Subject: Waiter robots for our rental fleet

Hello,

We rent equipment to restaurants and want to add a human-shaped robot that carries food from the kitchen to the table under a cover. We would take 100 a year. They go from site to site in vans and get rough treatment, so one technician must be able to change a drive motor on site with the body and batteries left in place. Staff must also be able to push a dead robot aside.

It should be 1.4 to 1.8 m tall and no more than 600 mm wide, turn round in a 1.5 m aisle, and weigh 60 kg at most. It carries 10 kg on a standard GN 1/1 tray (530 x 325 mm, EN 631), which comes off for washing. The tray should sit 0.85 to 1.05 m above the floor.

Our sites have a 30 mm magnetic strip on the floor and a 125 kHz card under it at each table. Floors are tiled and mopped, soup gets spilt, and some sites have 1:12 ramps. We need at least 0.7 m/s on the level and eight hours on a charge. It must halt for people, within 0.5 m, and stand on a ramp without power.

Guests lean on these things. It should take a 100 N push at the shoulder without damage and without falling over.

We can pay about 5,500 euros each, so please spend where it matters.

We assume you have what any builder of service machines has: machining, casting, moulding, composites, sheet metal, welding, plastics forming, printing, wood and rubber work, coating, board assembly, and the usual catalogue suppliers.

Regards,
Fleet purchasing

## Design

**What the restaurant asks**

I plan for 54 kg empty, the sum of my pieces, although my estimate from similar robots was 47 kg. With 10 kg of food that is 64 kg, or about 625 N. Three cases size the machine: the loaded ramp, the loaded stop, and 100 N at the shoulder, 1,215 mm up.

**1. Wheels placed for a tray that hangs in front**

The tray's centre is 312 mm ahead of the body's middle, outside any round base that fits the width limit. I put two driven wheels 124 mm behind the middle, 328 mm apart, and two swivel castors in front, which touch the floor 161 mm ahead of the middle.

The alternative is driven wheels in the middle with castors fore and aft. It turns in less space, but with castors 185 mm either way, the foot of a 1:12 ramp leaves the middle wheels 7.7 mm in the air (185 / 12 / 2). They would need long, soft springs to keep their grip. With two axles, all four wheels stay down.

The price is a wider turn. The tray cover's corner is 603 mm ahead of the axle and 268 mm out, so it sweeps a 660 mm radius. That still fits the aisle.

**2. Batteries as counterweight**

Eight hours at a mean 45 W is 360 Wh. Two sealed lead-acid blocks of 12 V, 20 Ah hold 480 Wh and weigh 12 kg. Lithium would save about 8 kg but cost more. It would also take 85 N off the driven wheels (78 N x 309 / 285), where I need grip. The blocks stand on the lower deck, over the axle.

I estimate the centre of gravity 21 mm behind the middle when empty and 32 mm ahead of it when loaded, 484 mm up. The driven wheels then carry 283 N of the loaded weight (625 x 129 / 285).

**3. Climbing and standing on the ramp**

The loaded ramp pulls back with 52 N (625 / 12), and I allow 13 N for rolling. Each wheel has a 24 V, 60 W brushed motor with a 20:1 right-angle gearhead, rated at 3 N m. On 125 mm wheels the pair gives 96 N. Running at 127 rpm gives 0.83 m/s.

A spring brake of 0.15 N m behind each motor holds 96 N through the gears without current. A red knob at the back disengages each gearhead, so a dead robot rolls.

The gearhead passes on only torque. The wheel runs on its own stub axle in two 6001 bearings, with the tread midway between them. At full spring travel a wheel takes about 590 N, or 295 N per bearing, against a static rating of over 2 kN.

**4. Drives that come out sideways**

Each motor carriage slides on two 12 mm rods in acetal bushes, under two 19 N/mm springs. It has 11 mm of travel up, for floor strips, and 3 mm down.

The rods hang from a small plate on top of the deck. Undo its two screws, lift the rods out, and the drive slides 118 mm outward and rolls away to the back. Fixed rods would mean lifting off the deck, with batteries and body.

**5. Arms that hold and do not move**

Motorised shoulders would have to hold 39 N m all day (13.8 kg of food, tray and fittings at 0.29 m). They would use up price and battery, and guests can lift a plate off themselves. So each arm is a fixed, bent 25 x 2 mm steel tube. An aluminium carrier joins the two and takes the bought tray on rubber pads. The cover is a bought roll-top, opened by hand.

**6. A spine inside a light body**

One 40 x 40 x 2 mm steel column runs from the lower deck to the neck. The shove, the arms and the loaded tray together put about 152 N m on its foot, which gives 44 MPa (152,000 / 3,470 mm³, with the tube's rounded corners). A load-bearing shell would have to be thicker, and large openings for service would weaken it. Here the torso hangs on two stays, and the arm bolts are reached through a window behind a magnetic breast plate.

**7. A skin for a hundred robots a year**

Injection tools for a skirt 900 mm high would never pay back at this volume. Hand-laid fibreglass takes hours for each shell. Vacuum-formed ABS needs only simple moulds, so the shells are formed halves: 4 mm for the skirt, 3 mm for the torso. Skirt, torso, arms and head are each split at the widest plane so that the halves leave the mould. The neck, head frame and waist ring are printed in PETG.

**8. Seeing the strip, the people and the tables**

The strip sensor and card reader hang 30 mm above the floor in open bays of the steel chassis. Three ultrasonic heads look out of the skirt at 240 mm. The tray cover reaches 213 mm beyond the skirt, so they cannot guard it. Four infrared sensors in a bar under the tray do that.

**9. Wiring that parts where the body parts**

The battery feeds the drive board through a 10 A fuse on its terminal. Two relays in series feed motors and brakes. Each relay's coil runs through its own contact of the stop button, so one welded contact does not defeat the stop.

One trunk climbs the column to a plate behind the breast. Head, torso and arms plug in there, and sockets for different functions have different pole counts. The motor leads flex under the deck.

**Making**

- Chassis, decks, brackets, carriages, battery box, tray carrier: laser-cut sheet, folded where needed, with open corners or bend reliefs.
- Column and shoulder bar: sawn square tube, welded with the foot and loom plate, then powder coated.
- Arm tubes: bent to a 50 mm radius, then drilled in a jig.
- Rods, bushes, housings, axles, hubs, pillars: turned.
- Shells: formed, trimmed, drilled in jigs, sprayed. Torso and arm halves are bonded over ribs, and their seams filled.
- Bought: gearmotors, castors, bearings, batteries, tray, cover, sensors, touch panel.

**Assembly and service**

1. Fit castors and floor sensors to the bridge, then bridge, skids, skirt brackets and pillars to the chassis.
2. Add the lower deck with its drive board, then batteries, column and upper deck.
3. Roll in the bench-built drives and drop their rods.
4. Lower the torso over the column and bolt its stays.
5. Lift the skirt halves into the waist ring and screw them on.
6. Fit arms, head, breast plate, carrier, sensor bar, tray and cover.

To change a drive, take off the back of the skirt, block up the tail, unplug the drive and draw its rods.

**Check against the brief**

- Height and width: met, 1,601 mm (1,400 to 1,800) and 538 mm (at most 600) over the shoulder caps.
- Turning in 1.5 m: met, 1.32 m.
- Mass: to be checked. The pieces drawn so far sum to 54 kg, which leaves 6 kg for the larger base, the sideways sensors, the held grip and the lashing points.
- Tray: met, GN 1/1, 943 mm up (850 to 1,050), lifts off.
- 10 kg payload: to be tested. The plain arm tubes see only about 25 MPa, but the peaks at their bolt holes have to be worked out, and the sag of the carrier and the play at the arm bolts will show only under load.
- Speed: met, 0.83 m/s against 0.7.
- Ramp: motors and brakes suffice. Standing nose-down needs a friction of 0.27 (52 N on the 195 N left on the wheels), so a wet ramp needs a non-slip surface. I must still ask the buyer whether every ramp has one; if not, the driven wheels need more weight or another tread. To be tested.
- Stopping in 0.5 m: to be tested when driving forward. At a friction of 0.5 the tyres pass about 77 N before they skid, which gives 0.29 m from full speed. Down a ramp 52 N of that only holds its weight, so even with no reaction time it would overrun from more than 0.6 m/s. I therefore want a card under the strip 1 m before either end of each ramp, which the buyer has yet to agree to, and between the two the controller must hold 0.4 m/s. That stops in 0.2 m (64 x 0.4² / 2 / 25) and leaves 0.7 s to react. Wet tiles grip less: the stop takes a friction of at least 0.21 on the level and 0.35 down a ramp, so wet grip must be measured, and the tread changed if it falls short. A missed card would let it run down too fast, so the reading of these cards must be tested too. Missed when it turns on the spot: no sensor looks sideways, so nothing sees a person beside the swinging tray. Sensors that look sideways must cover both flanks of the tray and halt the turn; their number and the turning speed have to be worked out.
- Eight hours: to be tested. New batteries hold 480 Wh against 360 Wh, but the mean draw is an estimate and the batteries will age.
- Strip and cards: to be tested. The bought sensors are made for both, but their range at 30 mm above the floor is unproven.
- Motor change on site: met. The drive, with its 2.6 kg gearmotor, comes out under the deck while the batteries and the body, all but the back of the skirt, stay.
- Pushing by hand: met on the level (about 13 N), missed on a ramp. A freewheeling robot has no brake, so do this on the level. One that dies on a ramp could run away, so the knobs must give way to a grip that frees the wheels only while it is held, and that still lets a drive come out. Where it sits, within reach of someone who pushes, and how it pulls both clutches have to be worked out. Whether letting go stops a wheel that already rolls must be tested, as the clutch in the gearhead may skip.
- 100 N without damage: to be tested. The column's 44 MPa is far below its yield of 235 MPa, but the push enters through the plastic shoulder cap and torso. The 5 mm deck could see nearly 140 MPa if one side took the whole moment over its full width (152,000 / 1,111 mm³), and more close to the column's foot. That peak must be worked out first, and the deck thickened if it nears yield.
- 100 N without falling: missed. Empty and pushed from the front, it starts to tip at 45 N (526 x 0.103 / 1.215). Four skids, 16 mm off the floor, and the hem then catch it, but not up to 100 N all round. That would take wheels 231 mm from the centre of gravity on every side (100 x 1,215 / 526), which this short base does not have. Its supports and the hem must therefore move out, within the 600 mm, until it stands 100 N from every side, empty and loaded. An axle that far back would spoil the turn, so the tail needs supports of its own, which leave the drives their way out and hang clear at the foot of a ramp, or the driven wheels would lift. The lean until they touch, 1 in 12 or more, takes the centre of gravity 40 mm back (484 / 12), so they must stand at least 271 mm behind it. Whether wheels and castors find room within the 600 mm must still be checked, and grip on ramps must be worked out again.
- Mopped floors and spills: to be tested. Guards keep wheel dirt off the electrics, but the base is open below and must not be hosed.
- Vans and rough treatment: not shown. The model has no lashing points yet; these must be added, and the shocks on column, arms and shells worked out and tested.
- Price: not costed. It must be, against the 5,500 euros and with the missing parts, before release. Lead-acid batteries, fixed arms, formed shells and the bought tray, cover and castors serve it.

One more weak spot: from rest and loaded, I estimate that it climbs an edge of only about 2 mm. Higher strips must be taken rolling.

The model that follows still lacks the larger base, the sideways sensors, the held grip and the lashing points. I will not release it for use among guests until all four are in and the tests above are passed.

design.py (build123d, millimetres) builds the pieces and their assembly, and ends with product, the parts list, where each made piece names the folder of its shop programs. Its other words: bodies: what moves as one, the first standing still; joins: how the copies of a body hold; joints: a tree, each at 0 in the pose drawn; holds_by: the pair that keeps a setting, or hand, or load; stops: copies that meet at the end of a range; rolls: how it runs on the floor; springs: their two ends; cables: drawn only; order: each copy with the way it comes from, and how far; show: about six seconds of the product at work; along: threaded on before the wire is fixed; in_place: wound, tied or threaded where it sits; carries: the load of its use; yearly: how many are made in a year; spec: the ratings, loads, sizes and flows of such a product; drives: what moves each axis; tools: tool points with their payload. Part 1 of 4:

FILE: design.py
"""Humanoid restaurant waiter: a tape-guided, two-wheeled base under a skirt, with a covered tray on fixed arms.

The robot faces -y and its left is +x. Shells, plates and tubes are drawn where they stand; turned and bought pieces along their own z.
"""

import math
from bisect import bisect
from functools import cache
from itertools import accumulate, pairwise

from build123d import *


# ---------------------------------------------------------------- shells
BOND, BUTT, SHADOW = 0.1, 0.08, 0.3  # glue line, half the gap between two halves, and gap under a rim that bears nothing
HEM_Z, HEM_R, SKIRT_WALL, HEM_SLEEVE = 20, 266, 4, 9
WAIST_Z, WAIST_R = 945, 104
BELT_H, BELT_WALL, BELT_RIB, BELT_PLAY, BELT_LAP = 40, 5.5, 6, 1, 12
SKIRT_NECK_R = WAIST_R - 4  # with the ring's play, 5 mm for the lean of the welded column
SKIRT_TOP = WAIST_Z - BELT_H / 2 + BELT_LAP
SEAM_W, SEAM_Z0, SEAM_Z1, SEAM_SCREW_ZS = 44, 160, 880, (260, 520, 760)  # strips behind the skirt's seams
SKIRT_LINE = [(HEM_R, 120), (258, 260), (245, 410), (229, 540), (207, 640), (183, 720), (159, 782), (129, 850), (110, 892), (SKIRT_NECK_R, 922)]  # radius, height
SONAR_Z, SONAR_PITCH, SONAR_HOLE = 240, 100, 20
HATCH_Z, HATCH_W, HATCH_H, HATCH_LAP, HATCH_WALL = 345, 264, 264, 24, 2
POWER_Z = 210  # fittings beside the battery box
POWER_HOLES = {"Main switch": (-160, 19), "Charge socket": (-195, 16)}  # x, thread
KNOB_SLOT, KNOB_SLOT_RISE = (24, 40), 5  # the freewheel knobs ride in these with the springs, and when the skirt is lowered

TORSO_WALL = 3
TORSO_ROWS = [  # height, half width, depth in front, depth behind, fullness in front and behind
    (930, WAIST_R, WAIST_R, WAIST_R, 2, 2), (963, WAIST_R, WAIST_R, WAIST_R, 2, 2), (980, 107, 106, WAIST_R, 2, 2), (1000, 120, 116, 103, 2.1, 2.2),
    (1035, 143, 138, 102, 2.2, 2.5), (1085, 162, 154, 102, 2.3, 2.7), (1150, 177, 158, 103, 2.4, 2.7),
    (1205, 178, 148, 102, 2.4, 2.7), (1245, 172, 126, 95, 2.4, 2.7), (1270, 159, 104, 84, 2.4, 2.7),
    (1289, 123, 83, 70, 2.4, 2.5), (1303, 86, 62, 56, 2.2, 2.2), (1314, 52, 38, 36, 2, 2)]
COLLAR_TOP, COLLAR_BLEND = 1386, 8
COLLAR_ROWS = [(1270, 80, 64), (1400, 112, 96)]  # height, half width, half depth
NOTCH_LINE = [(0, 1306), (20, 1328), (42, 1349), (75, 1368), (116, 1382)]  # the collar's V: x, height
NOTCH_R = 9  # round foot of the V
BREAST_WALL, BREAST_RIM_Y = 2, -107
BREAST_LINE = [(0, 1246), (35, 1251), (80, 1256), (120, 1241), (143, 1204), (149, 1158), (137, 1092), (101, 1036), (55, 1012), (0, 1006)]
CHEST_WINDOW_LINE = [(0, 1226), (60, 1229), (105, 1219), (124, 1168), (107, 1092), (62, 1032), (0, 1017)]  # way to the frame's bolts
MAGNET_XZ, MAGNET_D, MAGNET_T, MAGNET_HOLE, KEEPER_T = ((70, 1243), (112, 1072)), 12, 3, 12.2, 1  # hold the breast plate
CHEST_BUTTON_Z, CHEST_BUTTON_HOLE = 1260, 16
BACK_Y, BACK_W, BACK_Z0, BACK_Z1, BACK_R_TOP, BACK_R_LOW = 115, 232, 1012, 1263, 22, 55  # raised back panel
BACK_ROOT_Y, BACK_DRAFT, BACK_EDGE = 25, 5, 8
SCREEN_Z, SCREEN_CUT, SCREEN_CUT_R, SCREEN_DEPTH = 1172, (192, 138), 4, 30  # cut-out of a 7 inch touch panel
SCREEN_SCREW_X, CLAMP_T = 75, 1.5
STOP_Z, STOP_HOLE = 1060, 22
SPEAKER_X, SPEAKER_PITCH, GRILLE_PITCH, GRILLE_HOLE = 58, 42, 8, 4
STAY_ZS, STAY_WAY, STAY_WASHER_T = (1032, 1088), 12, 1.6  # posts from column to back panel, and the way to their screws
ARM_HOLE, ARM_HOLE_Z = 40, 1209
RIB_BOND, TORSO_RIB_T, TORSO_RIB_DEPTH, TORSO_RIB_ZS = 0.25, 10, 12, (1000, 1280)  # ribs behind the seams

ARM_X, ARM_Y, ARM_R, ARM_WALL, ARM_TOP, FINGER_Y = 203, -25, 36, 2.5, 1090, -388
ARM_ROWS = [  # y, height, turn of the section, half width, half thickness
    (ARM_Y, 1105, 0, ARM_R, ARM_R), (ARM_Y, 1050, 0, ARM_R, ARM_R), (ARM_Y, 1010, 0, ARM_R, ARM_R), (-26, 966, 6, 35, 35),
    (-41, 922, 45, 34, 35), (-86, 905, 86, 33, 32), (-150, 908, 90, 31, 28), (-215, 913, 90, 27, 23), (-255, 916, 90, 25, 20),
    (-295, 917, 90, 33, 19), (-335, 917, 90, 36, 19), (-368, 919, 90, 30, 16), (-398, 921, 90, 14, 8)]
FORMER_Z, FORMER_T, WRIST_Y, WRIST_SIZE, WRIST_WAY = 1060, 6, -336, (32.8, 16), (22, 8)
PALM_SLOT_W, PALM_SLOT_Z = 18, 928
ARM_RIB_DEPTH, ARM_RIB_ENDS = 7, {-1: -70, 1: -230}  # the front and the back rib end where the tube comes near
CAP_X, CAP_Z, CAP_HEM, CAP_WALL, CAP_BOND = 158, 1160, 1077, 2, 0.2
CAP_REACH, CAP_DEPTH, CAP_HEIGHT, CAP_FULL, CAP_DRAFT = 111, 67, 114, 3.1, 3

HEAD_Z, HEAD_R, HEAD_WALL = 1488, 113, 2.5
EAR_X, EAR_R, EAR_DOME_R, EAR_EDGE = 127, 29, 85, 6
VISOR_LINE = [(0, 67), (55, 61), (91, 39), (104, 2), (89, -36), (50, -59), (0, -66)]  # about the head's centre
VISOR_WALL, VISOR_LAP, VISOR_BACK = 2, 73, -22
EYE_X, EYE_RISE, EYE_SIZE, EYE_T, FACE_Y = 40, 4, 48, 8, -72
EYE_WINDOW, EYE_WINDOW_R, EYE_SCREW, EYE_NUT_H = EYE_SIZE + 2, 2.5, 32, 5
CHIN_ANGLE, CHIN_HOLE = 48, 12
SKULL_ANGLES = (-15, 35)  # screws in the back of the head
NECK_R, NECK_TOP, SPIGOT_R, SPIGOT_TOP, NECK_WALL = 41, 1371, 32, 1384, 2.5
NECK_RIM_Z0, NECK_RIM_Z1, NECK_ROOT_Z, NECK_RIM_EDGE, NECK_BLEND = 1303, 1319, 1334, 4, 12
NECK_SCREW_Z, NECK_SCREW_X, NECK_WAY, FRAME_SCREW_AT = 1314, 85, 22, (18, 14)
NECK_WEB, NECK_PLAY, NECK_LEAD_IN = 3, 0.3, 1.5  # socket for the top of the column
MASK_WALL, MASK_LAP, MASK_EDGE = 1.5, 71, 6
HOOP_W, HOOP_T, SPINE_W, FRAME_FOOT = 12, 4, 10, 6
BOSS_D, BOSS_L, PILOT = 9, 13, 2.7  # for 3.5 x 16 tapping screws

# ---------------------------------------------------------------- tray and cover
TRAY_W, TRAY_D, TRAY_T, TRAY_Y, TRAY_Z, TRAY_RIM = 530, 325, 0.7, -312.5, 942.5, 10  # GN 1/1 to EN 631
TRAY_WELL, TRAY_SLOPE, TRAY_CORNER = (490, 285), 6, 30
PAD_SIZE, PAD_T = (30, 250), 4
CARRIER_T, CARRIER_LIP, CARRIER_PLAY, CARRIER_NOTCH, CARRIER_WINDOW, CARRIER_WINDOW_AT = 2, 13, 1, 300, (110, 160), (105, -285)
CARRIER_TOP = TRAY_Z - PAD_T
CARRIER_Z = CARRIER_TOP - CARRIER_T
TRAY_SCREW_YS = (-180, -325)
BAR_W, BAR_FRONT, BAR_BACK, BAR_H, BAR_T = 448, -455, -390, 32.5, 1.2
BAR_Z = CARRIER_Z - BAR_H
BAR_SENSOR_Z, BAR_SENSOR_PITCH, BAR_SENSOR_HOLE = 919, 135, 18.5  # for M18 x 1 barrels
BAR_SCREW_Z, BAR_SCREW_XS, BAR_STUD_XS, BAR_STUD_Y = 928, (-122, 0, 122), (-74, -40, 40, 74), -402
BAR_TAB_W, BAR_TAB_ROOT = 28, 12
BAR_CABLE_Z, BAR_CABLE_HOLE, BAR_PLUG_AT, BAR_PLUG_D, BAR_PLUG_L = 921, 16, (135, -410), 10, 60
COVER_W, COVER_D, COVER_T, COVER_LIP, PIVOT_Z = 536, 333, 2.5, 9, TRAY_Z + 30
LID_R, LID_HALF, LID_CORNER, HOOD_INSET = 155, 245, 50, 5

# ---------------------------------------------------------------- frame
PLATE_T, HEAVY_T = 4, 5
CHASSIS_Z, CHASSIS_R = 22, 258
FLOOR_Z = CHASSIS_Z + PLATE_T
DECK_Z, DECK_NOSE_Y, DECK_TAIL_Y, DECK_CORNER = 168, -165, 230, 5
DECK_LINE = [(145, DECK_NOSE_Y), (180, -120), (180, -96), (140, -56), (140, 58), (176, 58), (176, 102), (146, 102), (146, 196), (106, DECK_TAIL_Y)]  # left edge, with an ear for the wheel guard
DECK_TOP = DECK_Z + HEAVY_T
NOSE_PILLAR_AT, SPINE_PILLAR_Y, TAIL_PILLAR_AT, PILLAR_D, PILLAR_THREAD = (166, -108), 100, (28, 208), 14, 13  # all stand out of the way by which a drive leaves
SHORT_PILLAR_X, SHORT_PILLAR_YS, SHORT_PILLAR = 92, (-150, -52), 82
SHELF_Z, SHELF_T, SHELF_SIZE, SHELF_Y = DECK_TOP + SHORT_PILLAR, 3, (270, 124), -100
DECK_GROMMET_AT, DECK_GROMMET_HOLE = (105, 5), 22
COLUMN, COLUMN_WALL, COLUMN_Y, COLUMN_TOP = 40, 2, 10, 1330
FOOT, FOOT_T, FOOT_PITCH = 100, 6, 76
YOKE, YOKE_HALF, YOKE_Z, YOKE_BOLT_XS, YOKE_BOLT_HOLE = 30, 88, 1215, (40, 74), 6.2
TUBE_D, TUBE_WALL, TUBE_BEND, TUBE_START_X, TUBE_Z, TUBE_END_Y = 25, 2, 50, 8, 917, -343
PLUG_D, PLUG_L, RIVET_NUT_HOLE = TUBE_D - 2 * TUBE_WALL - 2 * BOND, YOKE_HALF - TUBE_START_X, 9
CASTOR_AT = (70, -185)  # under the tray, as far forward as they can swivel inside the skirt, and clear of the guide tape
CASTOR_H, CASTOR_R, CASTOR_W, CASTOR_TRAIL, CASTOR_PLATE, CASTOR_PLATE_T, CASTOR_PITCH, CASTOR_ROOM = 100, 37.5, 24, 24, 60, 3, 48, 66
BRIDGE_Y, BRIDGE_W, BRIDGE_SPAN, TONGUE_W = -149, 54, 149, 216
BRIDGE_FOOT, BRIDGE_EDGE, TONGUE_R = 32, 11, 256
BRIDGE_TOP = CASTOR_H + HEAVY_T
SKID_D, SKID_H, SKID_STUD, SKIDS_AT = 20, 6, 10, ((214, -119), (32, 243))  # at flanks and tail, 16 mm above the floor; none runs ahead of the castors
BRACKET_ANGLES, BRACKET_W, BRACKET_R, BRACKET_TOE, BRACKET_H = (8, 90, 172, 200, 270, 340), 28, 261.4, 230, 42
BRACKET_SCREW_R, BRACKET_SCREW_PITCH, BRACKET_SET, BRACKET_HOLE_H = 239, 14, 3, 30
BATTERY, BATTERY_Y, BATTERY_PITCH, TERMINAL_AT, TERMINAL = (181, 77, 167), 148, 79, (-77, 24), (12, 6)
BOX_T, BOX_SIZE, BOX_H, BOX_SCREWS, MAT_T = 2, (190, 164), 50, (150, 110), 4  # takes two blocks that are 2 mm over size
BATTERY_Z = DECK_TOP + BOX_T + MAT_T
BATTERY_TOP = BATTERY_Z + BATTERY[2]
FUSE_SIZE, FUSE_REACH, FUSE_LUG_T = (16, 42, 20), 33, 1.5
STRAP_X, STRAP_W, STRAP_T, STRAP_SLOT, HEAD_ROOM = 54, 25, 1.5, (31, 6), 13
BAY_X, BAY_Y, READER_BAY, SENSOR_SPACER = 120, 40, (55, 45), 45  # open bays keep the chassis 30 mm and more from the floor sensors
SENSOR_Z = CASTOR_H - SENSOR_SPACER
GUIDE_Y, GUIDE_SIZE, GUIDE_PITCH, GUIDE_GLAND_X, GUIDE_LEDGE = -100, (160, 25, 25), 130, -31, 12
READER_Y, READER_SIZE, READER_PITCH, READER_LEDGE, SENSOR_THREAD = -25, (80, 45, 25), 60, 30, 13

# ---------------------------------------------------------------- drive unit of the left side
# The wheels carry the back of the body, and its batteries, on stiff springs; with only two axles, foot and crest of a ramp ask for no travel.
WHEEL_R, WHEEL_X, WHEEL_W, AXLE_Y = 62.5, 164, 30, 124  # as far out and back as the skirt allows
DROOP, BUMP = 3, 11
GEAR_FACE_X, GEAR_SQUARE, GEAR_LENGTH, GEAR_PITCH, GEAR_SINK = 105, 80, 75, 66.5, 10  # 80 mm right-angle gearhead: four M5 on a circle of 94
GEAR_BOSS, GEAR_BOSS_H, GEAR_SHAFT, GEAR_SHAFT_L = 34, 3, 10, 32
MOTOR_X = GEAR_FACE_X - GEAR_LENGTH / 2
MOTOR_D, MOTOR_L, BRAKE_D, BRAKE_L, ENCODER_D, ENCODER_L, MOTOR_SOCKET = 63, 108, 58, 28, 50, 14, 35  # the motor points forward
MOTOR_SOCKETS = (GEAR_SQUARE / 2 + MOTOR_L + BRAKE_L / 2, GEAR_SQUARE / 2 + MOTOR_L + BRAKE_L + ENCODER_L / 2)  # ahead of the axle: motor with brake, encoder
KNOB_D, KNOB_H, KNOB_REACH, KNOB_PULL, STEM_D, STEM_COLLAR, STEM_SEAT = 20, 8, 152, 12, 8, (12, 3), 20
CARRIAGE_Z0, CARRIAGE_EAR_Z, CARRIAGE_TOP, CARRIAGE_REACH, CARRIAGE_HALF, CARRIAGE_TAB = 22, 33, 116, 144, 69, 39
ROD_X, ROD_Y, ROD_D, ROD_SEAT, ROD_SPIGOT, ROD_GAP, ROD_WAY, ROD_TOMMY = 130, 56, 12, 9, 5.5, 0.5, 12.2, 4
ROD_PLATE_W, ROD_PLATE_PITCH = 22, 60
BUSH_SEAT, BUSH_GRIP, BUSH_BORE, BUSH_FLANGE_D, BUSH_FLANGE = 16, 0.08, 12.3, 24, 4
BUSH_SPIGOT, BUSH_NOSE = CARRIAGE_EAR_Z + HEAVY_T - FLOOR_Z - DROOP, DECK_Z - CARRIAGE_TOP - BUSH_FLANGE - BUMP
BUSH_CLIP_T, BUSH_GROOVE_W, BUSH_GROOVE_D = 1, 1.1, 15.2  # DIN 471 for a shaft of 16
SPRING_D, SPRING_WIRE, SPRING_COILS, SPRING_SAG = 25, 3.2, 5.5, 3.4  # 19 N/mm; the sag is that under the empty robot
SPRING_Z = CARRIAGE_TOP + BUSH_FLANGE
SPRING_FITTED = DECK_Z - SPRING_Z
SPRING_FREE = SPRING_FITTED + SPRING_SAG
BEARING_BORE, BEARING_D, BEARING_W, BEARING_SPACER = 12, 28, 8, 16  # 6001
BEARING_STACK = 2 * BEARING_W + BEARING_SPACER
HOUSING_X, HOUSING_L, HOUSING_D, HOUSING_FLANGE_D, HOUSING_FLANGE, HOUSING_PCD = GEAR_FACE_X + HEAVY_T, 72, 38, 64, 5.5, 54
HOUSING_SPIGOT_D, HOUSING_SPIGOT, HOUSING_PILOT, HOUSING_BORE = 42, 4.7, 3.5, 30
HOUSING_LIP, HOUSING_LIP_D, HOUSING_RELIEF, SEAT_GRIP = 2, 24, 32, 0.01
SEAT_Z = HOUSING_L - HOUSING_LIP - BEARING_STACK
CIRCLIP_T, CIRCLIP_GROOVE_W, CIRCLIP_GROOVE_D = 1.2, 1.3, 29.4  # DIN 472 for a bore of 28
AXLE_X, AXLE_SOCKET_D, AXLE_SOCKET, AXLE_BORE_DEPTH, AXLE_L, AXLE_TIP_D, AXLE_THREAD = GEAR_FACE_X + 9, 17, 34, 27, 85.5, 11.98, 13
AXLE_BORE = GEAR_SHAFT + 0.03  # floats on the gearhead's shaft, which passes on only the torque
KEY, KEY_L, KEY_Z, KEY_SINK, KEY_SLOT_L = 4, 12, 78, 2.5, 25  # DIN 6885 A
HUB_X, HUB_D, HUB_DISH_D, HUB_DISH, HUB_BOSS_D, HUB_L, HUB_KEYWAY = WHEEL_X - WHEEL_W / 2, 105, 95, 22, 30, 51, 7.8
HUB_CUP_D, HUB_CUP, HUB_NOSE_D, HUB_NOSE = 44, 35, 56, 43
HUB_HOLES, HUB_HOLE_D, HUB_PCD = 6, 16, 76
WHEEL_BAY, GEAR_BAY = (HUB_X - 4, AXLE_Y - 60), (GEAR_FACE_X - GEAR_LENGTH - 4, GEAR_SQUARE + 8)  # inner and front edge; inner edge and width
DRIVE_SHIFT = WHEEL_BAY[0] + 3 - GEAR_FACE_X + GEAR_LENGTH  # slid out so far, a drive rolls away to the back
GUARD_T, GUARD_W, GUARD_YS, GUARD_Z0, GUARD_SCREW_YS = 1.5, 36, (52, 172), 100, (72, 92)
LEAD_IN = 0.5

# ---------------------------------------------------------------- electrics
BOARD_T, STANDOFF_H, STANDOFF_D, BOARD_EDGE = 1.6, 12, 4.2, 5
DRIVE_BOARD_SIZE, DRIVE_BOARD_AT = (160, 100), (0, -104, DECK_Z + STANDOFF_H)
CONTROL_BOARD_SIZE, CONTROL_BOARD_AT = (130, 90), (0, -95, SHELF_Z + STANDOFF_H)
PLUG_SIZES = {"Battery plug": (15.6, 8.2, 24), "Motor plug": (15.8, 8.5, 16), "Skirt plug": (19.7, 8.5, 16), "Stop plug": (9.7, 7.4, 17),
              "Signal plug": (12.4, 5.8, 10), "Module plug": (9.9, 4.5, 8), "Head plug": (17.4, 5.8, 10), "Link plug": (24.9, 5.8, 10)}
POWER_PINS = {"Battery plug": (2, 7.2, 4.5), "Motor plug": (4, 3.96, 1.7), "Skirt plug": (5, 3.96, 1.7)}  # number, pitch, hole
DRIVE_PLUGS = {"battery": ("Battery plug", -42, 26, 0), "left motor": ("Motor plug", 51, -12, 90), "right motor": ("Motor plug", -51, -12, 90),
               "skirt": ("Skirt plug", -38, 41, 0), "stop": ("Stop plug", 62, 30, 0), "drive link": ("Link plug", 8, -43, 0)}  # kind, x, y, turn
CONTROL_PLUGS = {  # units on 5 V have signal plugs, those on 12 V module plugs, and neither fits the other's socket
    "right sonar": ("Signal plug", -46, -38, 0), "guide": ("Module plug", -31, -38, 0), "middle sonar": ("Signal plug", -16, -38, 0),
    "control link": ("Link plug", 8, -38, 0), "reader": ("Module plug", 31, -38, 0), "left sonar": ("Signal plug", 46, -38, 0),
    "right tray": ("Signal plug", -44, 38, 0), "screen": ("Module plug", -26, 38, 0), "head": ("Head plug", 4, 38, 0),
    "chest": ("Signal plug", 26, 38, 0), "left tray": ("Signal plug", 44, 38, 0),
    "left encoder": ("Signal plug", 58, 14, 90), "voice": ("Module plug", 58, -14, 90),
    "right encoder": ("Signal plug", -58, 14, 90), "radio": ("Signal plug", -58, -14, 90)}
MODULE_X, VOICE_SIZE, RADIO_SIZE, MODULE_EAR = 106, (48, 72, 20), (30, 46, 12), 6
TIE_ZS = (480, 700, 900)
LOOM_Z, LOOM_T, LOOM_SIZE, LOOM_THREAD, LOOM_BARREL, LOOM_PLUG_H = 1120, 2, (116, 62), 12, 10, 36  # GX12 sockets behind the breast plate
LOOM_POLES = {"Speaker socket": 2, "Chest socket": 3, "Tray socket": 4, "Screen socket": 5, "Head socket": 6, "Stop socket": 7}  # the number of poles is the key
LOOM_XY = {"Speaker socket": [(43, -58), (-43, -58)], "Chest socket": [(-15, -58)], "Tray socket": [(43, -30), (-43, -30)],
           "Screen socket": [(-15, -30)], "Head socket": [(15, -58)], "Stop socket": [(15, -30)]}

CLEAR = {3: 3.4, 3.5: 4, 4: 4.5, 5: 5.5, 6: 6.6}  # clearance holes
PITCH = {3: 0.5, 4: 0.7, 5: 0.8, 6: 1}
SIDES = (1, -1)
UP, DOWN, LEFT, RIGHT, FRONT, BACK = (0, 0, 1), (0, 0, -1), (1, 0, 0), (-1, 0, 0), (0, -1, 0), (0, 1, 0)
BASE, TOP = (Align.CENTER, Align.CENTER, Align.MIN), (Align.CENTER, Align.CENTER, Align.MAX)


# ================================================================ places
def facing(point, way, across=None):
    """The place at point whose z runs along way."""
    return Plane(origin=point, z_dir=way, x_dir=across).location


def sink(depth):
    return Pos(0, 0, -depth)


FLIP = Rot(180, 0, 0)
HALF_TURNS = (Location(), Rot(0, 0, 180))


def grid(pitch, x=0, y=0):
    return [(x + i * pitch[0] / 2, y + j * pitch[1] / 2) for i in SIDES for j in SIDES]


def pair(x, y):
    return [(x, y), (-x, y)]


def board_holes(size, at=(0, 0)):
    return grid([v - 2 * BOARD_EDGE for v in size], *at[:2])


def module_holes(size, x):
    return [(x, SHELF_Y + s * (size[1] / 2 + MODULE_EAR)) for s in SIDES]


DRIVE_PLACES = [Pos(0, AXLE_Y) * turn for turn in HALF_TURNS]
ROD_XY = [(s * ROD_X, AXLE_Y + s * t * ROD_Y) for s in SIDES for t in SIDES]
ROD_PLATE_XY = grid((2 * ROD_X, ROD_PLATE_PITCH), y=AXLE_Y)
PILLAR_XY = [*pair(*NOSE_PILLAR_AT), (0, SPINE_PILLAR_Y), *pair(*TAIL_PILLAR_AT)]
SHORT_PILLAR_XY = [p for y in SHORT_PILLAR_YS for p in pair(SHORT_PILLAR_X, y)]
FOOT_XY = grid((FOOT_PITCH, FOOT_PITCH), y=COLUMN_Y)
GUARD_XY = [(s * WHEEL_X, y) for s in SIDES for y in GUARD_SCREW_YS]
CASTOR_XY = pair(*CASTOR_AT)
SKID_XY = [p for at in SKIDS_AT for p in pair(*at)]
BOX_XY = grid(BOX_SCREWS, y=BATTERY_Y)
CASTOR_SCREW_XY = [p for x, y in CASTOR_XY for p in grid((CASTOR_PITCH, CASTOR_PITCH), x, y)]
BRIDGE_XY = grid((2 * (BRIDGE_SPAN + BRIDGE_FOOT - BRIDGE_EDGE), BRIDGE_W - 2 * BRIDGE_EDGE), y=BRIDGE_Y)
SENSOR_XY = pair(GUIDE_PITCH / 2, GUIDE_Y) + [(0, READER_Y + s * READER_PITCH / 2) for s in SIDES]
TRAY_SCREW_XY = [(s * ARM_X, y) for s in SIDES for y in TRAY_SCREW_YS]
BAR_SENSOR_XS = [(k - 1.5) * BAR_SENSOR_PITCH for k in range(4)]
GEAR_BOLT_YZ = grid((GEAR_PITCH, GEAR_PITCH), y=WHEEL_R)
HOUSING_BOLT_XY = grid([HOUSING_PCD / math.sqrt(2)] * 2)
SPEAKER_SCREW_XZ = [p for s in SIDES for p in grid((SPEAKER_PITCH, SPEAKER_PITCH), s * SPEAKER_X, STOP_Z)]
GRILLE_XZ = [(GRILLE_PITCH * (i + j / 2), GRILLE_PITCH * j * math.sqrt(3) / 2) for j in range(-2, 3) for i in range(-2, 3) if abs(i + j) <= 2]
BRACKETS = [Rot(0, 0, a) * (Pos(0, 0, CASTOR_H) * FLIP if a == 270 else Pos(0, 0, FLOOR_Z)) for a in BRACKET_ANGLES]  # the one in front hangs under the bridge
BRACKET_FEET = [b * Pos(BRACKET_SCREW_R, s * BRACKET_SCREW_PITCH / 2) for b in BRACKETS for s in SIDES]
HEM_SCREWS = [b * facing((HEM_R, 0, BRACKET_HOLE_H), LEFT) for b in BRACKETS]
SKIRT_CURVE = Edge.make_spline([(r, 0, z) for r, z in SKIRT_LINE], [UP, UP])


def on_skirt(x, z, side):
    """The place on the skirt's front (side -1) or back (side 1), square to it."""
    point = SKIRT_CURVE.distance_to_with_closest_points(Edge.make_line((0, 0, z), (2 * HEM_R, 0, z)))[1]
    slope = SKIRT_CURVE.tangent_at(point)
    return Rot(0, 0, side * math.degrees(math.acos(x / point.X))) * facing(point, (slope.Z, 0, -slope.X), BACK)


def on_head(turn):
    """The place on the head's middle line, turn degrees up from the back."""
    return Pos(0, 0, HEAD_Z) * Rot(turn, 0, 0) * facing((0, HEAD_R, 0), BACK, LEFT)


def on_body(body, x, z, side):
    point, normal = body.find_intersection_points(Axis((x, side * 400, z), (0, -side, 0)))[0]
    return facing(point, normal)


SONARS = [on_skirt(k * SONAR_PITCH, SONAR_Z, -1) for k in (-1, 0, 1)]
HATCH_SCREWS = [on_skirt(x, z, 1) for x, z in grid((HATCH_W - HATCH_LAP, HATCH_H - HATCH_LAP), y=HATCH_Z)]
SEAM_SCREWS = [Rot(0, 0, -90 * s) * on_skirt(-s * SEAM_W / 4, z, 1) for s in SIDES for z in SEAM_SCREW_ZS]
SEAM_HOLES = [Rot(0, 0, -90) * on_skirt(s * SEAM_W / 4, z, 1) * sink(SKIRT_WALL + BOND) for s in SIDES for z in SEAM_SCREW_ZS]
POWER_FITTINGS = {name: on_skirt(x, POWER_Z, 1) * HALF_TURNS[1] for name, (x, _) in POWER_HOLES.items()}
CHIN = on_head(180 + CHIN_ANGLE)
SKULL_SCREWS = [on_head(a) for a in SKULL_ANGLES]
FRAME_SCREWS = [Pos(x, y, SPIGOT_TOP) for x, y in pair(*FRAME_SCREW_AT)]
LOOM_SOCKETS = {name: [Pos(x, y, LOOM_Z + LOOM_T) for x, y in points] for name, points in LOOM_XY.items()}
LOOM_PLACES = [place for places in LOOM_SOCKETS.values() for place in places]


# ================================================================ bodies that shells are cut from
def between(rows, share):
    """The row that lies a share of the way through rows, on curves that never overshoot them."""
    steps = [math.dist(a, b) for a, b in pairwise(rows)]
    rates = [[(v - u) / h for u, v in zip(a, b)] for (a, b), h in zip(pairwise(rows), steps)]
    slopes = [rates[0], *([2 * p * q / (p + q) if p * q > 0 else 0 for p, q in zip(a, b)] for a, b in pairwise(rates)), rates[-1]]
    run = [0, *accumulate(steps)]
    k = min(max(bisect(run, share * run[-1]) - 1, 0), len(steps) - 1)
    h, t = steps[k], (share * run[-1] - run[k]) / steps[k]
    return [(1 + 2 * t) * (1 - t) ** 2 * a + t * (1 - t) ** 2 * h * p + t * t * (3 - 2 * t) * b + t * t * (t - 1) * h * q
            for a, b, p, q in zip(rows[k], rows[k + 1], slopes[k], slopes[k + 1])]


def skin(rows, point, inset, sections, points):
    """A smooth loft through rows, inset square to its surface; point(row, angle) runs round a section."""
    hoops = []
    for k in range(sections + 1):
        before, row, after = (between(rows, k / sections + d) for d in (-0.004, 0, 0.004))
        square = (point(row, 0) - point(row, 180)).cross(point(row, 90) - point(row, 270))
        hoop = []
        for angle in (360 * j / points for j in range(points)):
            around = point(row, angle + 0.5) - point(row, angle - 0.5)
            along = square if k in (0, sections) else point(after, angle) - point(before, angle)
            hoop.append(point(row, angle) - around.cross(along).normalized() * inset)
        hoops.append(Wire([Edge.make_spline(hoop, periodic=True, parameters=list(range(points + 1)))]))
    return Solid.make_loft(hoops)


def squircle(angle, fullness):
    c, s = math.cos(math.radians(angle)), math.sin(math.radians(angle))
    reach = (abs(c) ** fullness + abs(s) ** fullness) ** (-1 / fullness)
    return reach * c, reach * s


def trunk_point(row, angle):
    z, width, front, back, front_full, back_full = row
    behind = math.cos(math.radians(angle)) > 0
    x, y = squircle(angle + 90, back_full if behind else front_full)
    return Vector(width * x, (back if behind else front) * y, z)


def arm_point(row, angle):
    y, z, turn, width, thickness = row
    across, through = squircle(angle + 20, 2)
    turn = math.radians(turn)
    return Vector(width * across, y - thickness * through * math.cos(turn), z + thickness * through * math.sin(turn))


@cache
def trunk(inset):
    return skin(TORSO_ROWS, trunk_point, inset, 36, 32)


@cache
def arm_body(inset):
    return skin(ARM_ROWS, arm_point, inset, 28, 12)


def circle_at(z, radius):
    return Face(Wire.make_circle(radius, Plane((0, 0, z), x_dir=BACK, z_dir=UP)))


def collar_section(z, inset):
    (z0, w0, d0), (z1, w1, d1) = COLLAR_ROWS
    flare = [(w1 - w0) / (z1 - z0), (d1 - d0) / (z1 - z0)]
    width, depth = (v + (z - z0) * f - inset * math.hypot(1, f) for v, f in zip((w0, d0), flare))
    return Face(Wire.make_ellipse(depth, width, Plane((0, 0, z), x_dir=BACK, z_dir=UP)))


@cache
def collar_body(inset):
    with BuildPart() as collar:
        loft([collar_section(row[0], inset) for row in COLLAR_ROWS])
    return collar.part


def back_panel(inset):
    """A drafted boss on the torso, with a flat face for the panel fittings."""
    with BuildPart() as boss:
        for y in (BACK_Y - inset, BACK_ROOT_Y):
            grow = (BACK_Y - y) * math.tan(math.radians(BACK_DRAFT)) - inset
            with BuildSketch(Plane.XZ.offset(-y)) as outline:
                with Locations((0, (BACK_Z0 + BACK_Z1) / 2)):
                    Rectangle(BACK_W + 2 * grow, BACK_Z1 - BACK_Z0 + 2 * grow)
                fillet(outline.vertices().group_by(Axis.Y)[-1], BACK_R_TOP + grow)
                fillet(outline.vertices().group_by(Axis.Y)[0], BACK_R_LOW + grow)
        loft(ruled=True)
        fillet(boss.faces().sort_by(Axis.Y)[-1].edges(), BACK_EDGE - inset)
    return boss.part


@cache
def skirt_body(inset):
    stations = [(SKIRT_CURVE @ (k / 24), SKIRT_CURVE % (k / 24)) for k in range(25)]
    with BuildPart() as body:
        loft([circle_at(p.Z + inset * way.X, p.X - inset * way.Z) for p, way in stations])
        ends = body.faces().sort_by(Axis.Z)
        extrude(ends[0], SKIRT_LINE[0][1], dir=DOWN)
        extrude(ends[-1], BELT_H, dir=UP)
    return body.part


@cache
def torso_body(inset, side):
    with BuildPart() as body:
        add(trunk(inset))
        add(collar_body(inset))
        fillet(body.edges(Select.NEW), COLLAR_BLEND + inset)
        if side > 0:
            add(back_panel(inset))
    return body.part


@cache
def cap_body(inset, side):
    with BuildPart() as body:
        for out, size in [(-0.34, 1), (-0.17, 1), *(squircle(a, CAP_FULL) for a in (90, 80, 70, 60, 52, 45, 38, 30, 22, 15, 8, 2))]:
            with BuildSketch(Plane.YZ.offset(side * (CAP_X + out * (CAP_REACH - inset)))):
                with Locations((ARM_Y, CAP_Z)):
                    shrink = inset + out * CAP_REACH * math.tan(math.radians(CAP_DRAFT))
                    Ellipse(size * (CAP_HEIGHT - shrink), size * (CAP_DEPTH - shrink), rotation=-90)
        loft()
    return body.part


@cache
def head_body(inset):
    with BuildPart() as ear:
        with BuildSketch() as section:
            with BuildLine():
                rim = (EAR_X - EAR_DOME_R + math.sqrt((EAR_DOME_R - inset) ** 2 - (EAR_R - inset) ** 2), EAR_R - inset)
                dome = TangentArc((EAR_X - inset, 0), rim, tangent=(0, 1))
                Polyline(rim, (HEAD_R - 20, EAR_R + 2 - inset), (HEAD_R - 20, 0), dome @ 0)
            make_face()
            fillet(section.vertices().sort_by_distance(rim)[0], EAR_EDGE - inset)
        revolve(axis=Axis.X)
    with BuildPart() as body:
        with Locations((0, 0, HEAD_Z)):
            Sphere(HEAD_R - inset, rotation=(0, -90, 0))
            with Locations(*HALF_TURNS):
                add(ear.part)
        with Locations((0, 0, NECK_TOP - 15)):
            Cylinder(SPIGOT_R + 1.5 * BOND + HEAD_WALL - inset, 50, align=BASE)
    return body.part


def ball(radius, pole=UP):
    return Solid.make_sphere(radius, Plane((0, 0, HEAD_Z), x_dir=BACK if pole == UP else UP, z_dir=pole))


def zone(x=(-400, 400), y=(-500, 400), z=(0, 1700)):
    return Solid.make_box(abs(x[1] - x[0]), abs(y[1] - y[0]), z[1] - z[0], Plane((min(x), min(y), z[0])))


def half(side, z0=0, z1=1700):
    return zone(y=(side * BUTT, side * 400), z=(z0, z1))


def front_outline(line, z=0):
    """A closed outline through line and its mirror image, upright on the seam of the shells."""
    with BuildSketch(Plane.XZ.shift_origin((0, 0, z))) as outline:
        with BuildLine():
            Spline(*line, *((-x, h) for x, h in line[-2:0:-1]), periodic=True)
        make_face()
    return outline.sketch


def notch_outline():
    with BuildSketch(Plane.XZ) as outline:
        with BuildLine():
            edge = Spline(*NOTCH_LINE)
            Polyline(edge @ 1, (NOTCH_LINE[-1][0], COLLAR_TOP + 20), (0, COLLAR_TOP + 20))
            mirror(about=Plane.YZ)
        make_face()
        fillet(outline.vertices().sort_by(Axis.Y)[0], NOTCH_R)
    return outline.sketch


def hatch_window():
    with BuildSketch(Plane.XZ) as outline:
        with Locations((0, HATCH_Z)):
            RectangleRounded(HATCH_W - 2 * HATCH_LAP, HATCH_H - 2 * HATCH_LAP, 20)
    return outline.sketch


def knob_slots():
    with BuildSketch(Plane.XZ) as outline:
        with Locations(*pair(MOTOR_X, WHEEL_R + KNOB_SLOT_RISE)):
            SlotOverall(*KNOB_SLOT[::-1], rotation=90)
    return outline.sketch


def screen_window():
    with BuildSketch(Plane.XZ) as outline:
        with Locations((0, SCREEN_Z)):
            RectangleRounded(*SCREEN_CUT, SCREEN_CUT_R)
    return outline.sketch


def palm_slots():
    """Ways for the tray's spacers into the arm."""
    with BuildSketch(Plane.YZ) as outline:
        with Locations(*((y, PALM_SLOT_Z + 15) for y in TRAY_SCREW_YS)):
            RectangleRounded(PALM_SLOT_W, 30, 5)
    return outline.sketch


def bore(places, d, depth=24):
    """Holes square through a shell, at places on its face."""
    with Locations(*places):
        Cylinder(d / 2, depth, mode=Mode.SUBTRACT)


CHEST_BUTTON = on_body(trunk(0), 0, CHEST_BUTTON_Z, -1)
MAGNETS = [on_body(trunk(0), s * x, z, -1) for x, z in MAGNET_XZ for s in SIDES]
NECK_SCREWS = [on_body(collar_body(0), k * NECK_SCREW_X, NECK_SCREW_Z, 1) for k in (1, 0, -1)]
ARM_HOLES = [facing((s * (ARM_X - 30), ARM_Y, ARM_HOLE_Z), (s, 0, 0)) for s in SIDES]


def on_back(x, z):
    return facing((x, BACK_Y, z), BACK, LEFT)


# ================================================================ shells
def make_skirt_front():
    with BuildPart() as shell:
        add(skirt_body(0))
        add(skirt_body(SKIRT_WALL), mode=Mode.SUBTRACT)
        add(half(-1, HEM_Z, SKIRT_TOP), mode=Mode.INTERSECT)
        bore(SONARS, SONAR_HOLE + 0.5)
        bore(HEM_SCREWS[3:], HEM_SLEEVE + 0.5)
    return shell.part


def make_skirt_back():
    with BuildPart() as shell:
        add(skirt_body(0))
        add(skirt_body(SKIRT_WALL), mode=Mode.SUBTRACT)
        add(half(1, HEM_Z, SKIRT_TOP), mode=Mode.INTERSECT)
        extrude(hatch_window(), 300, dir=BACK, mode=Mode.SUBTRACT)
        extrude(knob_slots(), 300, dir=BACK, mode=Mode.SUBTRACT)
        bore(HATCH_SCREWS + SEAM_SCREWS, CLEAR[4])
        bore(HEM_SCREWS[:3], HEM_SLEEVE + 0.5)
        for name, (_, thread) in POWER_HOLES.items():
            bore([POWER_FITTINGS[name]], thread + 0.5)
    return shell.part


def make_seam_strip():
    """Bonded into the front of the skirt and screwed to its back; the same strip serves both sides, and its spare holes key the glue."""
    with BuildPart() as lap:
        add(skirt_body(SKIRT_WALL + BOND))
        add(zone((0, 400), (-SEAM_W / 2, SEAM_W / 2), (SEAM_Z0, SEAM_Z1)), mode=Mode.INTERSECT)
        add(skirt_body(2 * SKIRT_WALL + BOND), mode=Mode.SUBTRACT)
        bore(SEAM_HOLES, CLEAR[4])
    return lap.part


def make_hatch():
    with BuildPart() as hatch:
        add(skirt_body(-BOND - HATCH_WALL))
        add(zone((-HATCH_W / 2, HATCH_W / 2), (0, 400), (HATCH_Z - HATCH_H / 2, HATCH_Z + HATCH_H / 2)), mode=Mode.INTERSECT)
        add(skirt_body(-BOND), mode=Mode.SUBTRACT)
        bore(HATCH_SCREWS, CLEAR[4])
    return hatch.part


def make_waist_ring():
    """Bonded to the torso; the halves of the skirt slip up into it, and drop out of it when their screws are drawn."""
    inner = WAIST_R + 1.5 * BOND
    with BuildPart() as ring:
        with BuildSketch(Plane.XZ):
            with BuildLine():
                low, high = (inner + BELT_WALL - 2, -BELT_H / 2), (inner + BELT_WALL - 2, BELT_H / 2)
                ThreePointArc(low, (inner + BELT_WALL, 0), high)
                Polyline(high, (inner + LEAD_IN, BELT_H / 2), (inner, BELT_H / 2 - 2), (inner, BELT_RIB / 2), (inner - 2, BELT_RIB / 2), (inner - 2, 1.5),
                         (inner + BELT_PLAY, -2), (inner + BELT_PLAY, 2 - BELT_H / 2), (inner + BELT_PLAY + LEAD_IN, -BELT_H / 2), low)
            make_face()
        revolve(axis=Axis.Z)
    return ring.part


def torso_half(side):
    with BuildPart() as shell:
        add(torso_body(0, side))
        add(half(side, WAIST_Z + BELT_RIB / 2 + SHADOW, COLLAR_TOP), mode=Mode.INTERSECT)
        add(torso_body(TORSO_WALL, side), mode=Mode.SUBTRACT)
    return shell.part


def make_torso_front():
    with BuildPart() as shell:
        add(torso_half(-1))
        extrude(notch_outline(), 200, dir=FRONT, mode=Mode.SUBTRACT)
        extrude(front_outline(CHEST_WINDOW_LINE), 200, dir=FRONT, mode=Mode.SUBTRACT)
        bore([CHEST_BUTTON], CHEST_BUTTON_HOLE + 0.5)
        bore(ARM_HOLES, ARM_HOLE)
        bore(MAGNETS, MAGNET_HOLE, 12)
    return shell.part


def make_torso_back():
    with BuildPart() as shell:
        add(torso_half(1))
        extrude(screen_window(), 200, dir=BACK, mode=Mode.SUBTRACT)
        bore([on_back(0, STOP_Z)], STOP_HOLE + 0.5)
        bore([on_back(0, z) for z in STAY_ZS], CLEAR[6])
        bore([on_back(x, z) for x, z in SPEAKER_SCREW_XZ], CLEAR[3])
        bore([on_back(s * SPEAKER_X + x, STOP_Z + z) for s in SIDES for x, z in GRILLE_XZ], GRILLE_HOLE)
        bore(NECK_SCREWS, CLEAR[3.5], 12)
    return shell.part


def seam_rib(rows, point, angle, plane, wall, depth, thickness, keep):
    """A flat strip that follows the inside of a seam where keep(place) holds; the halves close onto it and come flush."""
    stations = [[point(between(rows, k / 100 + d), angle) for d in (-0.004, 0, 0.004)] for k in range(1, 100, 2)]
    stations = [(at, plane.z_dir.cross(after - before).normalized()) for before, at, after in stations if keep(at)]
    with BuildPart() as rib:
        with BuildSketch(plane):
            with BuildLine():
                outer, inner = (Spline(*(plane.to_local_coords(at + way * (wall + inset)) for at, way in stations)) for inset in (RIB_BOND, depth))
                for end in (0, 1):
                    Line(outer @ end, inner @ end)
            make_face()
        extrude(amount=thickness / 2, both=True)
    return rib.part


def make_torso_rib():
    return seam_rib(TORSO_ROWS, trunk_point, 270, Plane.XZ, TORSO_WALL, TORSO_RIB_DEPTH, TORSO_RIB_T, lambda at: TORSO_RIB_ZS[0] < at.Z < TORSO_RIB_ZS[1])


def make_breast_plate():
    """Closes the window through which the arms and the torso are bolted to the frame; four magnets hold it."""
    with BuildPart() as plate:
        extrude(front_outline(BREAST_LINE), 200, dir=FRONT)
        add(zone(y=(BREAST_RIM_Y, -300)), mode=Mode.INTERSECT)
        add(trunk(-BOND - BREAST_WALL), mode=Mode.INTERSECT)
        add(trunk(-BOND), mode=Mode.SUBTRACT)
    return plate.part


def shoulder_cap(side):
    """Hides the bend of the arm tube and the open top of the arm."""
    with BuildPart() as cap:
        add(cap_body(0, side))
        add(zone((side * (CAP_X - 20), side * 400), z=(CAP_HEM, 1700)), mode=Mode.INTERSECT)
        add(cap_body(CAP_WALL, side), mode=Mode.SUBTRACT)
        add(trunk(-CAP_BOND), mode=Mode.SUBTRACT)
    return cap.part


def make_left_shoulder_cap():
    return shoulder_cap(1)


def make_right_shoulder_cap():
    return shoulder_cap(-1)


def arm_half(side):
    """Upper arm, forearm and hand, about the arm's middle plane; one of each half makes an arm."""
    with BuildPart() as shell:
        add(arm_body(0))
        add(zone((side * BUTT, side * 100), (FINGER_Y, 100), (0, ARM_TOP)), mode=Mode.INTERSECT)
        add(arm_body(ARM_WALL), mode=Mode.SUBTRACT)
        extrude(palm_slots(), 50, both=True, mode=Mode.SUBTRACT)
    return shell.part


def make_left_arm_half():
    return arm_half(1)


def make_right_arm_half():
    return arm_half(-1)


def arm_rib(side):
    """Runs from the arm former round the elbow, in front (side -1) or behind (side 1)."""
    plane = Plane((0, 0, 0), BACK, (-side, 0, 0))
    return seam_rib(ARM_ROWS, arm_point, 160 + 90 * side, plane, ARM_WALL, ARM_RIB_DEPTH, FORMER_T, lambda at: at.Z < FORMER_Z - 1 and at.Y > ARM_RIB_ENDS[side])


def make_front_arm_rib():
    return arm_rib(-1)


def make_back_arm_rib():
    return arm_rib(1)


def make_arm_former():
    """Centres the arm's shell on its tube; the sensor lead passes through the mouth."""
    mouth = TUBE_D + 2 * BOND
    with BuildPart() as former:
        with BuildSketch():
            Circle(ARM_R - ARM_WALL - BOND)
            with Locations((-ARM_R / 2, 0)):
                SlotCenterToCenter(ARM_R, mouth, mode=Mode.SUBTRACT)
        extrude(amount=FORMER_T)
    return former.part


def make_wrist_former():
    """Centres the hand on the end of the tube; the sensor lead passes through the keyhole."""
    with BuildPart() as former:
        with BuildSketch():
            Ellipse(*WRIST_SIZE)
            Circle(TUBE_D / 2 + BOND, mode=Mode.SUBTRACT)
            with Locations((-WRIST_WAY[0] / 2, 0)):
                SlotOverall(*WRIST_WAY, mode=Mode.SUBTRACT)
        extrude(amount=FORMER_T)
    return former.part


def head_half(side):
    with BuildPart() as shell:
        add(head_body(0))
        add(half(side, NECK_TOP + SHADOW), mode=Mode.INTERSECT)
        add(head_body(HEAD_WALL), mode=Mode.SUBTRACT)
    return shell.part


def make_head_front():
    with BuildPart() as shell:
        add(head_half(-1))
        extrude(front_outline(VISOR_LINE, HEAD_Z), 200, dir=FRONT, mode=Mode.SUBTRACT)
        bore([CHIN], CHIN_HOLE + 0.5, 12)
    return shell.part


def make_head_back():
    with BuildPart() as shell:
        add(head_half(1))
        bore(SKULL_SCREWS, CLEAR[3.5], 12)
    return shell.part


VISOR_R = HEAD_R - HEAD_WALL - BOND


def make_visor():
    with BuildPart() as visor:
        add(ball(VISOR_R))
        add(ball(VISOR_R - VISOR_WALL), mode=Mode.SUBTRACT)
        add(zone(y=(VISOR_BACK, -200), z=(HEAD_Z - VISOR_LAP, HEAD_Z + VISOR_LAP)), mode=Mode.INTERSECT)
    return visor.part


EYES = [facing((s * EYE_X, FACE_Y, HEAD_Z + EYE_RISE), FRONT, LEFT) for s in SIDES]
EYE_SCREWS = [eye * Pos(0, s * EYE_SCREW) for eye in EYES for s in SIDES]


def eye_windows():
    with BuildSketch(Plane.XZ) as outline:
        with Locations(*pair(EYE_X, HEAD_Z + EYE_RISE)):
            RectangleRounded(EYE_WINDOW, EYE_WINDOW, EYE_WINDOW_R)
    return outline.sketch


def mask_body(inset):
    with BuildPart() as body:
        add(ball(VISOR_R - VISOR_WALL - BOND - inset, FRONT))
        add(zone(y=(FACE_Y + inset, 0)), mode=Mode.INTERSECT)
        fillet(body.faces().sort_by(Axis.Y)[0].edges(), MASK_EDGE - inset)
    return body.part


def make_face_mask():
    """Keeps the inside of the head dark; the eyes go into it from behind"""
    with BuildPart() as mask:
        add(mask_body(0))
        add(zone(y=(VISOR_BACK, -200), z=(HEAD_Z - MASK_LAP, HEAD_Z + MASK_LAP)), mode=Mode.INTERSECT)
        add(mask_body(MASK_WALL), mode=Mode.SUBTRACT)
        extrude(eye_windows(), HEAD_R, dir=FRONT, mode=Mode.SUBTRACT)
    return mask.part


def make_head_frame():
    """A hoop behind the seam of the head and a spine for the rear screws, on a foot"""
    with BuildPart() as frame:
        add(zone(y=(-HOOP_W / 2, HOOP_W / 2)))
        add(zone((-SPINE_W / 2, SPINE_W / 2), (0, 200)))
        add(ball(VISOR_R - HOOP_T), mode=Mode.SUBTRACT)
        with Locations((0, 0, SPIGOT_TOP)):
            Cylinder(SPIGOT_R + 2, FRAME_FOOT, align=BASE)
        with Locations(*SKULL_SCREWS):
            Cylinder(BOSS_D / 2, BOSS_L + 4, align=TOP)
        add(ball(VISOR_R).intersect(zone(y=(-HOOP_W / 2, 200), z=(SPIGOT_TOP, 1700))), mode=Mode.INTERSECT)
        bore(SKULL_SCREWS, PILOT, 40)
        bore(FRAME_SCREWS, CLEAR[3.5])
        bore([Pos(0, 0, SPIGOT_TOP)], NECK_WAY)
    return frame.part

def make_neck():
    """Closes the throat of the collar and carries the head on a stepped spigot; four webs hold it, and the top of the torso, on the column."""
    socket = COLUMN + 2 * NECK_PLAY

    def throat(inset, z0):
        with BuildPart() as body:
            rim = TORSO_WALL + BOND + inset
            root = circle_at(NECK_ROOT_Z - inset, NECK_R - 2 - inset)
            loft([collar_section(z0, rim), collar_section(NECK_RIM_Z1 - inset, rim), root], ruled=True)
            fillet(body.edges().filter_by(Plane.XY).group_by(Axis.Z)[1], NECK_RIM_EDGE - inset)
            with BuildSketch(Plane.YZ) as section:
                shoulder = (NECK_R - inset, NECK_TOP - inset)
                Polygon((0, NECK_RIM_Z1), (NECK_R - inset, NECK_RIM_Z1), shoulder, (SPIGOT_R - inset, NECK_TOP - inset),
                        (SPIGOT_R - inset, SPIGOT_TOP - inset), (0, SPIGOT_TOP - inset), align=None)
                fillet(section.vertices().sort_by_distance(shoulder)[0], 6 - inset)
            revolve(axis=Axis.Z)
            fillet(body.edges(Select.NEW), NECK_BLEND + inset)
        return body.part

    with BuildPart() as neck:
        add(throat(0, NECK_RIM_Z0))
        add(throat(NECK_WALL, NECK_RIM_Z0 - 1), mode=Mode.SUBTRACT)
        with Locations(*FRAME_SCREWS):
            Cylinder(BOSS_D / 2, BOSS_L, align=TOP)
        with BuildSketch(Plane.XY.offset(NECK_RIM_Z0)):  # pads for the collar's screws
            with Locations(*(tuple((place * sink(TORSO_WALL + BOSS_L / 2)).position)[:2] for place in NECK_SCREWS)):
                Circle(BOSS_D)
            with Locations((0, COLUMN_Y)):
                with PolarLocations((socket + NECK_WEB) / 2, 4):
                    Rectangle(NECK_WEB, 2 * COLLAR_ROWS[-1][1])
        extrude(amount=NECK_ROOT_Z - NECK_RIM_Z0)
        add(throat(0, NECK_RIM_Z0), mode=Mode.INTERSECT)
        for z, size in ((NECK_RIM_Z0, socket + 2 * NECK_LEAD_IN), (NECK_RIM_Z0 + 2 * NECK_LEAD_IN, socket)):
            with BuildSketch(Plane((0, COLUMN_Y, z))):
                Rectangle(size, size)
        loft(ruled=True, mode=Mode.SUBTRACT)
        bore(FRAME_SCREWS + NECK_SCREWS, PILOT, 2 * BOSS_L + 8)
        bore([Pos(0, 0, SPIGOT_TOP)], NECK_WAY)
    return neck.part


# ================================================================ sheet metal
def strip(plane, t, *corners):
    """The section of a sheet folded square at corners, which lie on its middle line; the inside radius is one thickness."""
    points = [Vector(c) for c in corners]
    ways = [(b - a).normalized() for a, b in pairwise(points)]
    lefts = [Vector(-w.Y, w.X) for w in ways]
    shifts = [lefts[0], *(a + b for a, b in pairwise(lefts)), lefts[-1]]
    faces = {s: [p + shift * (s * t / 2) for p, shift in zip(points, shifts)] for s in SIDES}
    with BuildSketch(plane) as section:
        with BuildLine():
            Polyline(*faces[1], *faces[-1][::-1], close=True)
        make_face()
        for s in SIDES:
            for corner, (a, b) in zip(faces[s][1:], pairwise(ways)):
                fillet(section.vertices().sort_by_distance(corner)[0], t if s * a.cross(b).Z > 0 else 2 * t)
    return section.sketch


def pan(width, depth, height, t, y, z):
    """A floor with four walls folded up; outside sizes."""
    with BuildPart() as folded:
        for plane, span, length in ((Plane.XZ, width, depth), (Plane.YZ, depth, width)):
            wall = (span - t) / 2
            section = strip(Plane((0, y, z), plane.x_dir, plane.z_dir), t, (-wall, height), (-wall, t / 2), (wall, t / 2), (wall, height))
            extrude(section, length / 2 - 2 * t, both=True)
    return folded.part


def holes(points, d):
    """Round holes in the sketch in hand."""
    with Locations(*points):
        Circle(d / 2, mode=Mode.SUBTRACT)


def upright(points, z):
    return [Pos(x, y, z) for x, y in points]


BRACKET_XY = [tuple(p.position)[:2] for p in BRACKET_FEET]
NOSE_BRACKET_XY = [(x, y) for x, y in BRACKET_XY if y < BRIDGE_Y]
CHASSIS_TAPS = {4: BRIDGE_XY + [p for p in BRACKET_XY if p not in NOSE_BRACKET_XY], 6: SKID_XY}
BRIDGE_TAPS = {6: CASTOR_SCREW_XY, 4: NOSE_BRACKET_XY}
DECK_TAPS = {4: GUARD_XY + BOX_XY, 6: ROD_PLATE_XY}


def make_chassis():
    """An open bay in front takes castors and floor sensors; those of the drives are open to the side and to the back."""
    with BuildPart() as plate:
        with BuildSketch(Plane.XY.offset(CHASSIS_Z)) as outline:
            Circle(CHASSIS_R)
            with Locations(*pair(GEAR_BAY[0] + CHASSIS_R / 2, AXLE_Y)):
                RectangleRounded(CHASSIS_R, GEAR_BAY[1], 8, mode=Mode.SUBTRACT)
            with Locations(*pair(*(edge + CHASSIS_R / 2 for edge in WHEEL_BAY))):
                RectangleRounded(CHASSIS_R, CHASSIS_R, 5, mode=Mode.SUBTRACT)
            for reach, back, corner in ((*READER_BAY, 20), (BAY_X, -BAY_Y, 20), (CASTOR_AT[0] + CASTOR_ROOM, CASTOR_AT[1] + CASTOR_ROOM, CASTOR_R)):
                with Locations((0, back - CHASSIS_R / 2)):
                    RectangleRounded(2 * reach, CHASSIS_R, corner, mode=Mode.SUBTRACT)
            fillet([v for v in outline.vertices() if math.hypot(v.X, v.Y) > CHASSIS_R - 1], 5)
            holes(ROD_XY, ROD_SEAT)
            holes(PILLAR_XY, CLEAR[6])
            for d, points in CHASSIS_TAPS.items():
                holes(points, d)
        extrude(amount=PLATE_T)
    return plate.part


CLINCH_HOLE = {3: 4.2, 6: 8.7}


def make_lower_deck():
    """Rests on the springs, and carries column and batteries; the guide rods are drawn out upward through it."""
    with BuildPart() as plate:
        with BuildSketch(Plane.XY.offset(DECK_Z)) as outline:
            Polygon(*DECK_LINE, *((-x, y) for x, y in DECK_LINE[::-1]), align=None)
            fillet(outline.vertices(), DECK_CORNER)
            with Locations(*pair(STRAP_X, BATTERY_Y - (BOX_SIZE[1] + STRAP_T) / 2)):
                SlotOverall(*STRAP_SLOT, mode=Mode.SUBTRACT)
            holes(ROD_XY, ROD_WAY)
            holes(PILLAR_XY + SHORT_PILLAR_XY, CLEAR[6])
            holes(pair(*DECK_GROMMET_AT), DECK_GROMMET_HOLE)
            holes(FOOT_XY, CLINCH_HOLE[6])
            holes(board_holes(DRIVE_BOARD_SIZE, DRIVE_BOARD_AT), STANDOFF_D)
            for d, points in DECK_TAPS.items():
                holes(points, d)
        extrude(amount=HEAVY_T)
    return plate.part


def make_rod_plate():
    """Holds both rods of a drive; with its two screws out of the deck, it lifts them clear and the drive is free."""
    with BuildPart() as plate:
        with BuildSketch():
            SlotCenterToCenter(2 * ROD_Y, ROD_PLATE_W, rotation=90)
            holes([(0, s * y) for s in SIDES for y in (ROD_Y, ROD_PLATE_PITCH / 2)], CLEAR[6])
        extrude(amount=PLATE_T)
    return plate.part


MODULE_XY = module_holes(VOICE_SIZE, MODULE_X) + module_holes(RADIO_SIZE, -MODULE_X)


def make_upper_deck():
    with BuildPart() as plate:
        with BuildSketch(Plane.XY.offset(SHELF_Z)):
            with Locations((0, SHELF_Y)):
                RectangleRounded(*SHELF_SIZE, 10)
            holes(SHORT_PILLAR_XY, CLEAR[6])
            holes(board_holes(CONTROL_BOARD_SIZE, CONTROL_BOARD_AT), STANDOFF_D)
            holes(MODULE_XY, 3)
        extrude(amount=SHELF_T)
    return plate.part


def make_front_bridge():
    """Carries the castors, both floor sensors and a skirt bracket."""
    foot, top, toe = FLOOR_Z + HEAVY_T / 2, CASTOR_H + HEAVY_T / 2, BRIDGE_SPAN + BRIDGE_FOOT
    with BuildPart() as bridge:
        section = strip(Plane.XZ.offset(-BRIDGE_Y), HEAVY_T, (-toe, foot), (-BRIDGE_SPAN, foot), (-BRIDGE_SPAN, top), (BRIDGE_SPAN, top), (BRIDGE_SPAN, foot), (toe, foot))
        extrude(section, BRIDGE_W / 2, both=True)
        with BuildSketch(Plane.XY.offset(CASTOR_H)) as outline:
            Circle(TONGUE_R)
            with Locations((0, BRIDGE_Y - TONGUE_R / 2)):
                Rectangle(TONGUE_W, TONGUE_R, mode=Mode.INTERSECT)
            fillet(outline.vertices(), 3)
            for width, end in ((GUIDE_PITCH + 2 * GUIDE_LEDGE, GUIDE_Y), (READER_LEDGE, READER_Y + READER_PITCH / 2)):  # ledges for the floor sensors
                with Locations((0, (BRIDGE_Y - BRIDGE_W + end + GUIDE_LEDGE) / 2)):
                    RectangleRounded(width, end + GUIDE_LEDGE - BRIDGE_Y + BRIDGE_W, 8)
        extrude(amount=HEAVY_T)
        for d, points in BRIDGE_TAPS.items():
            bore(upright(points, top), d)
        bore(upright(SENSOR_XY, top) + upright(BRIDGE_XY, foot), CLEAR[4])
    return bridge.part
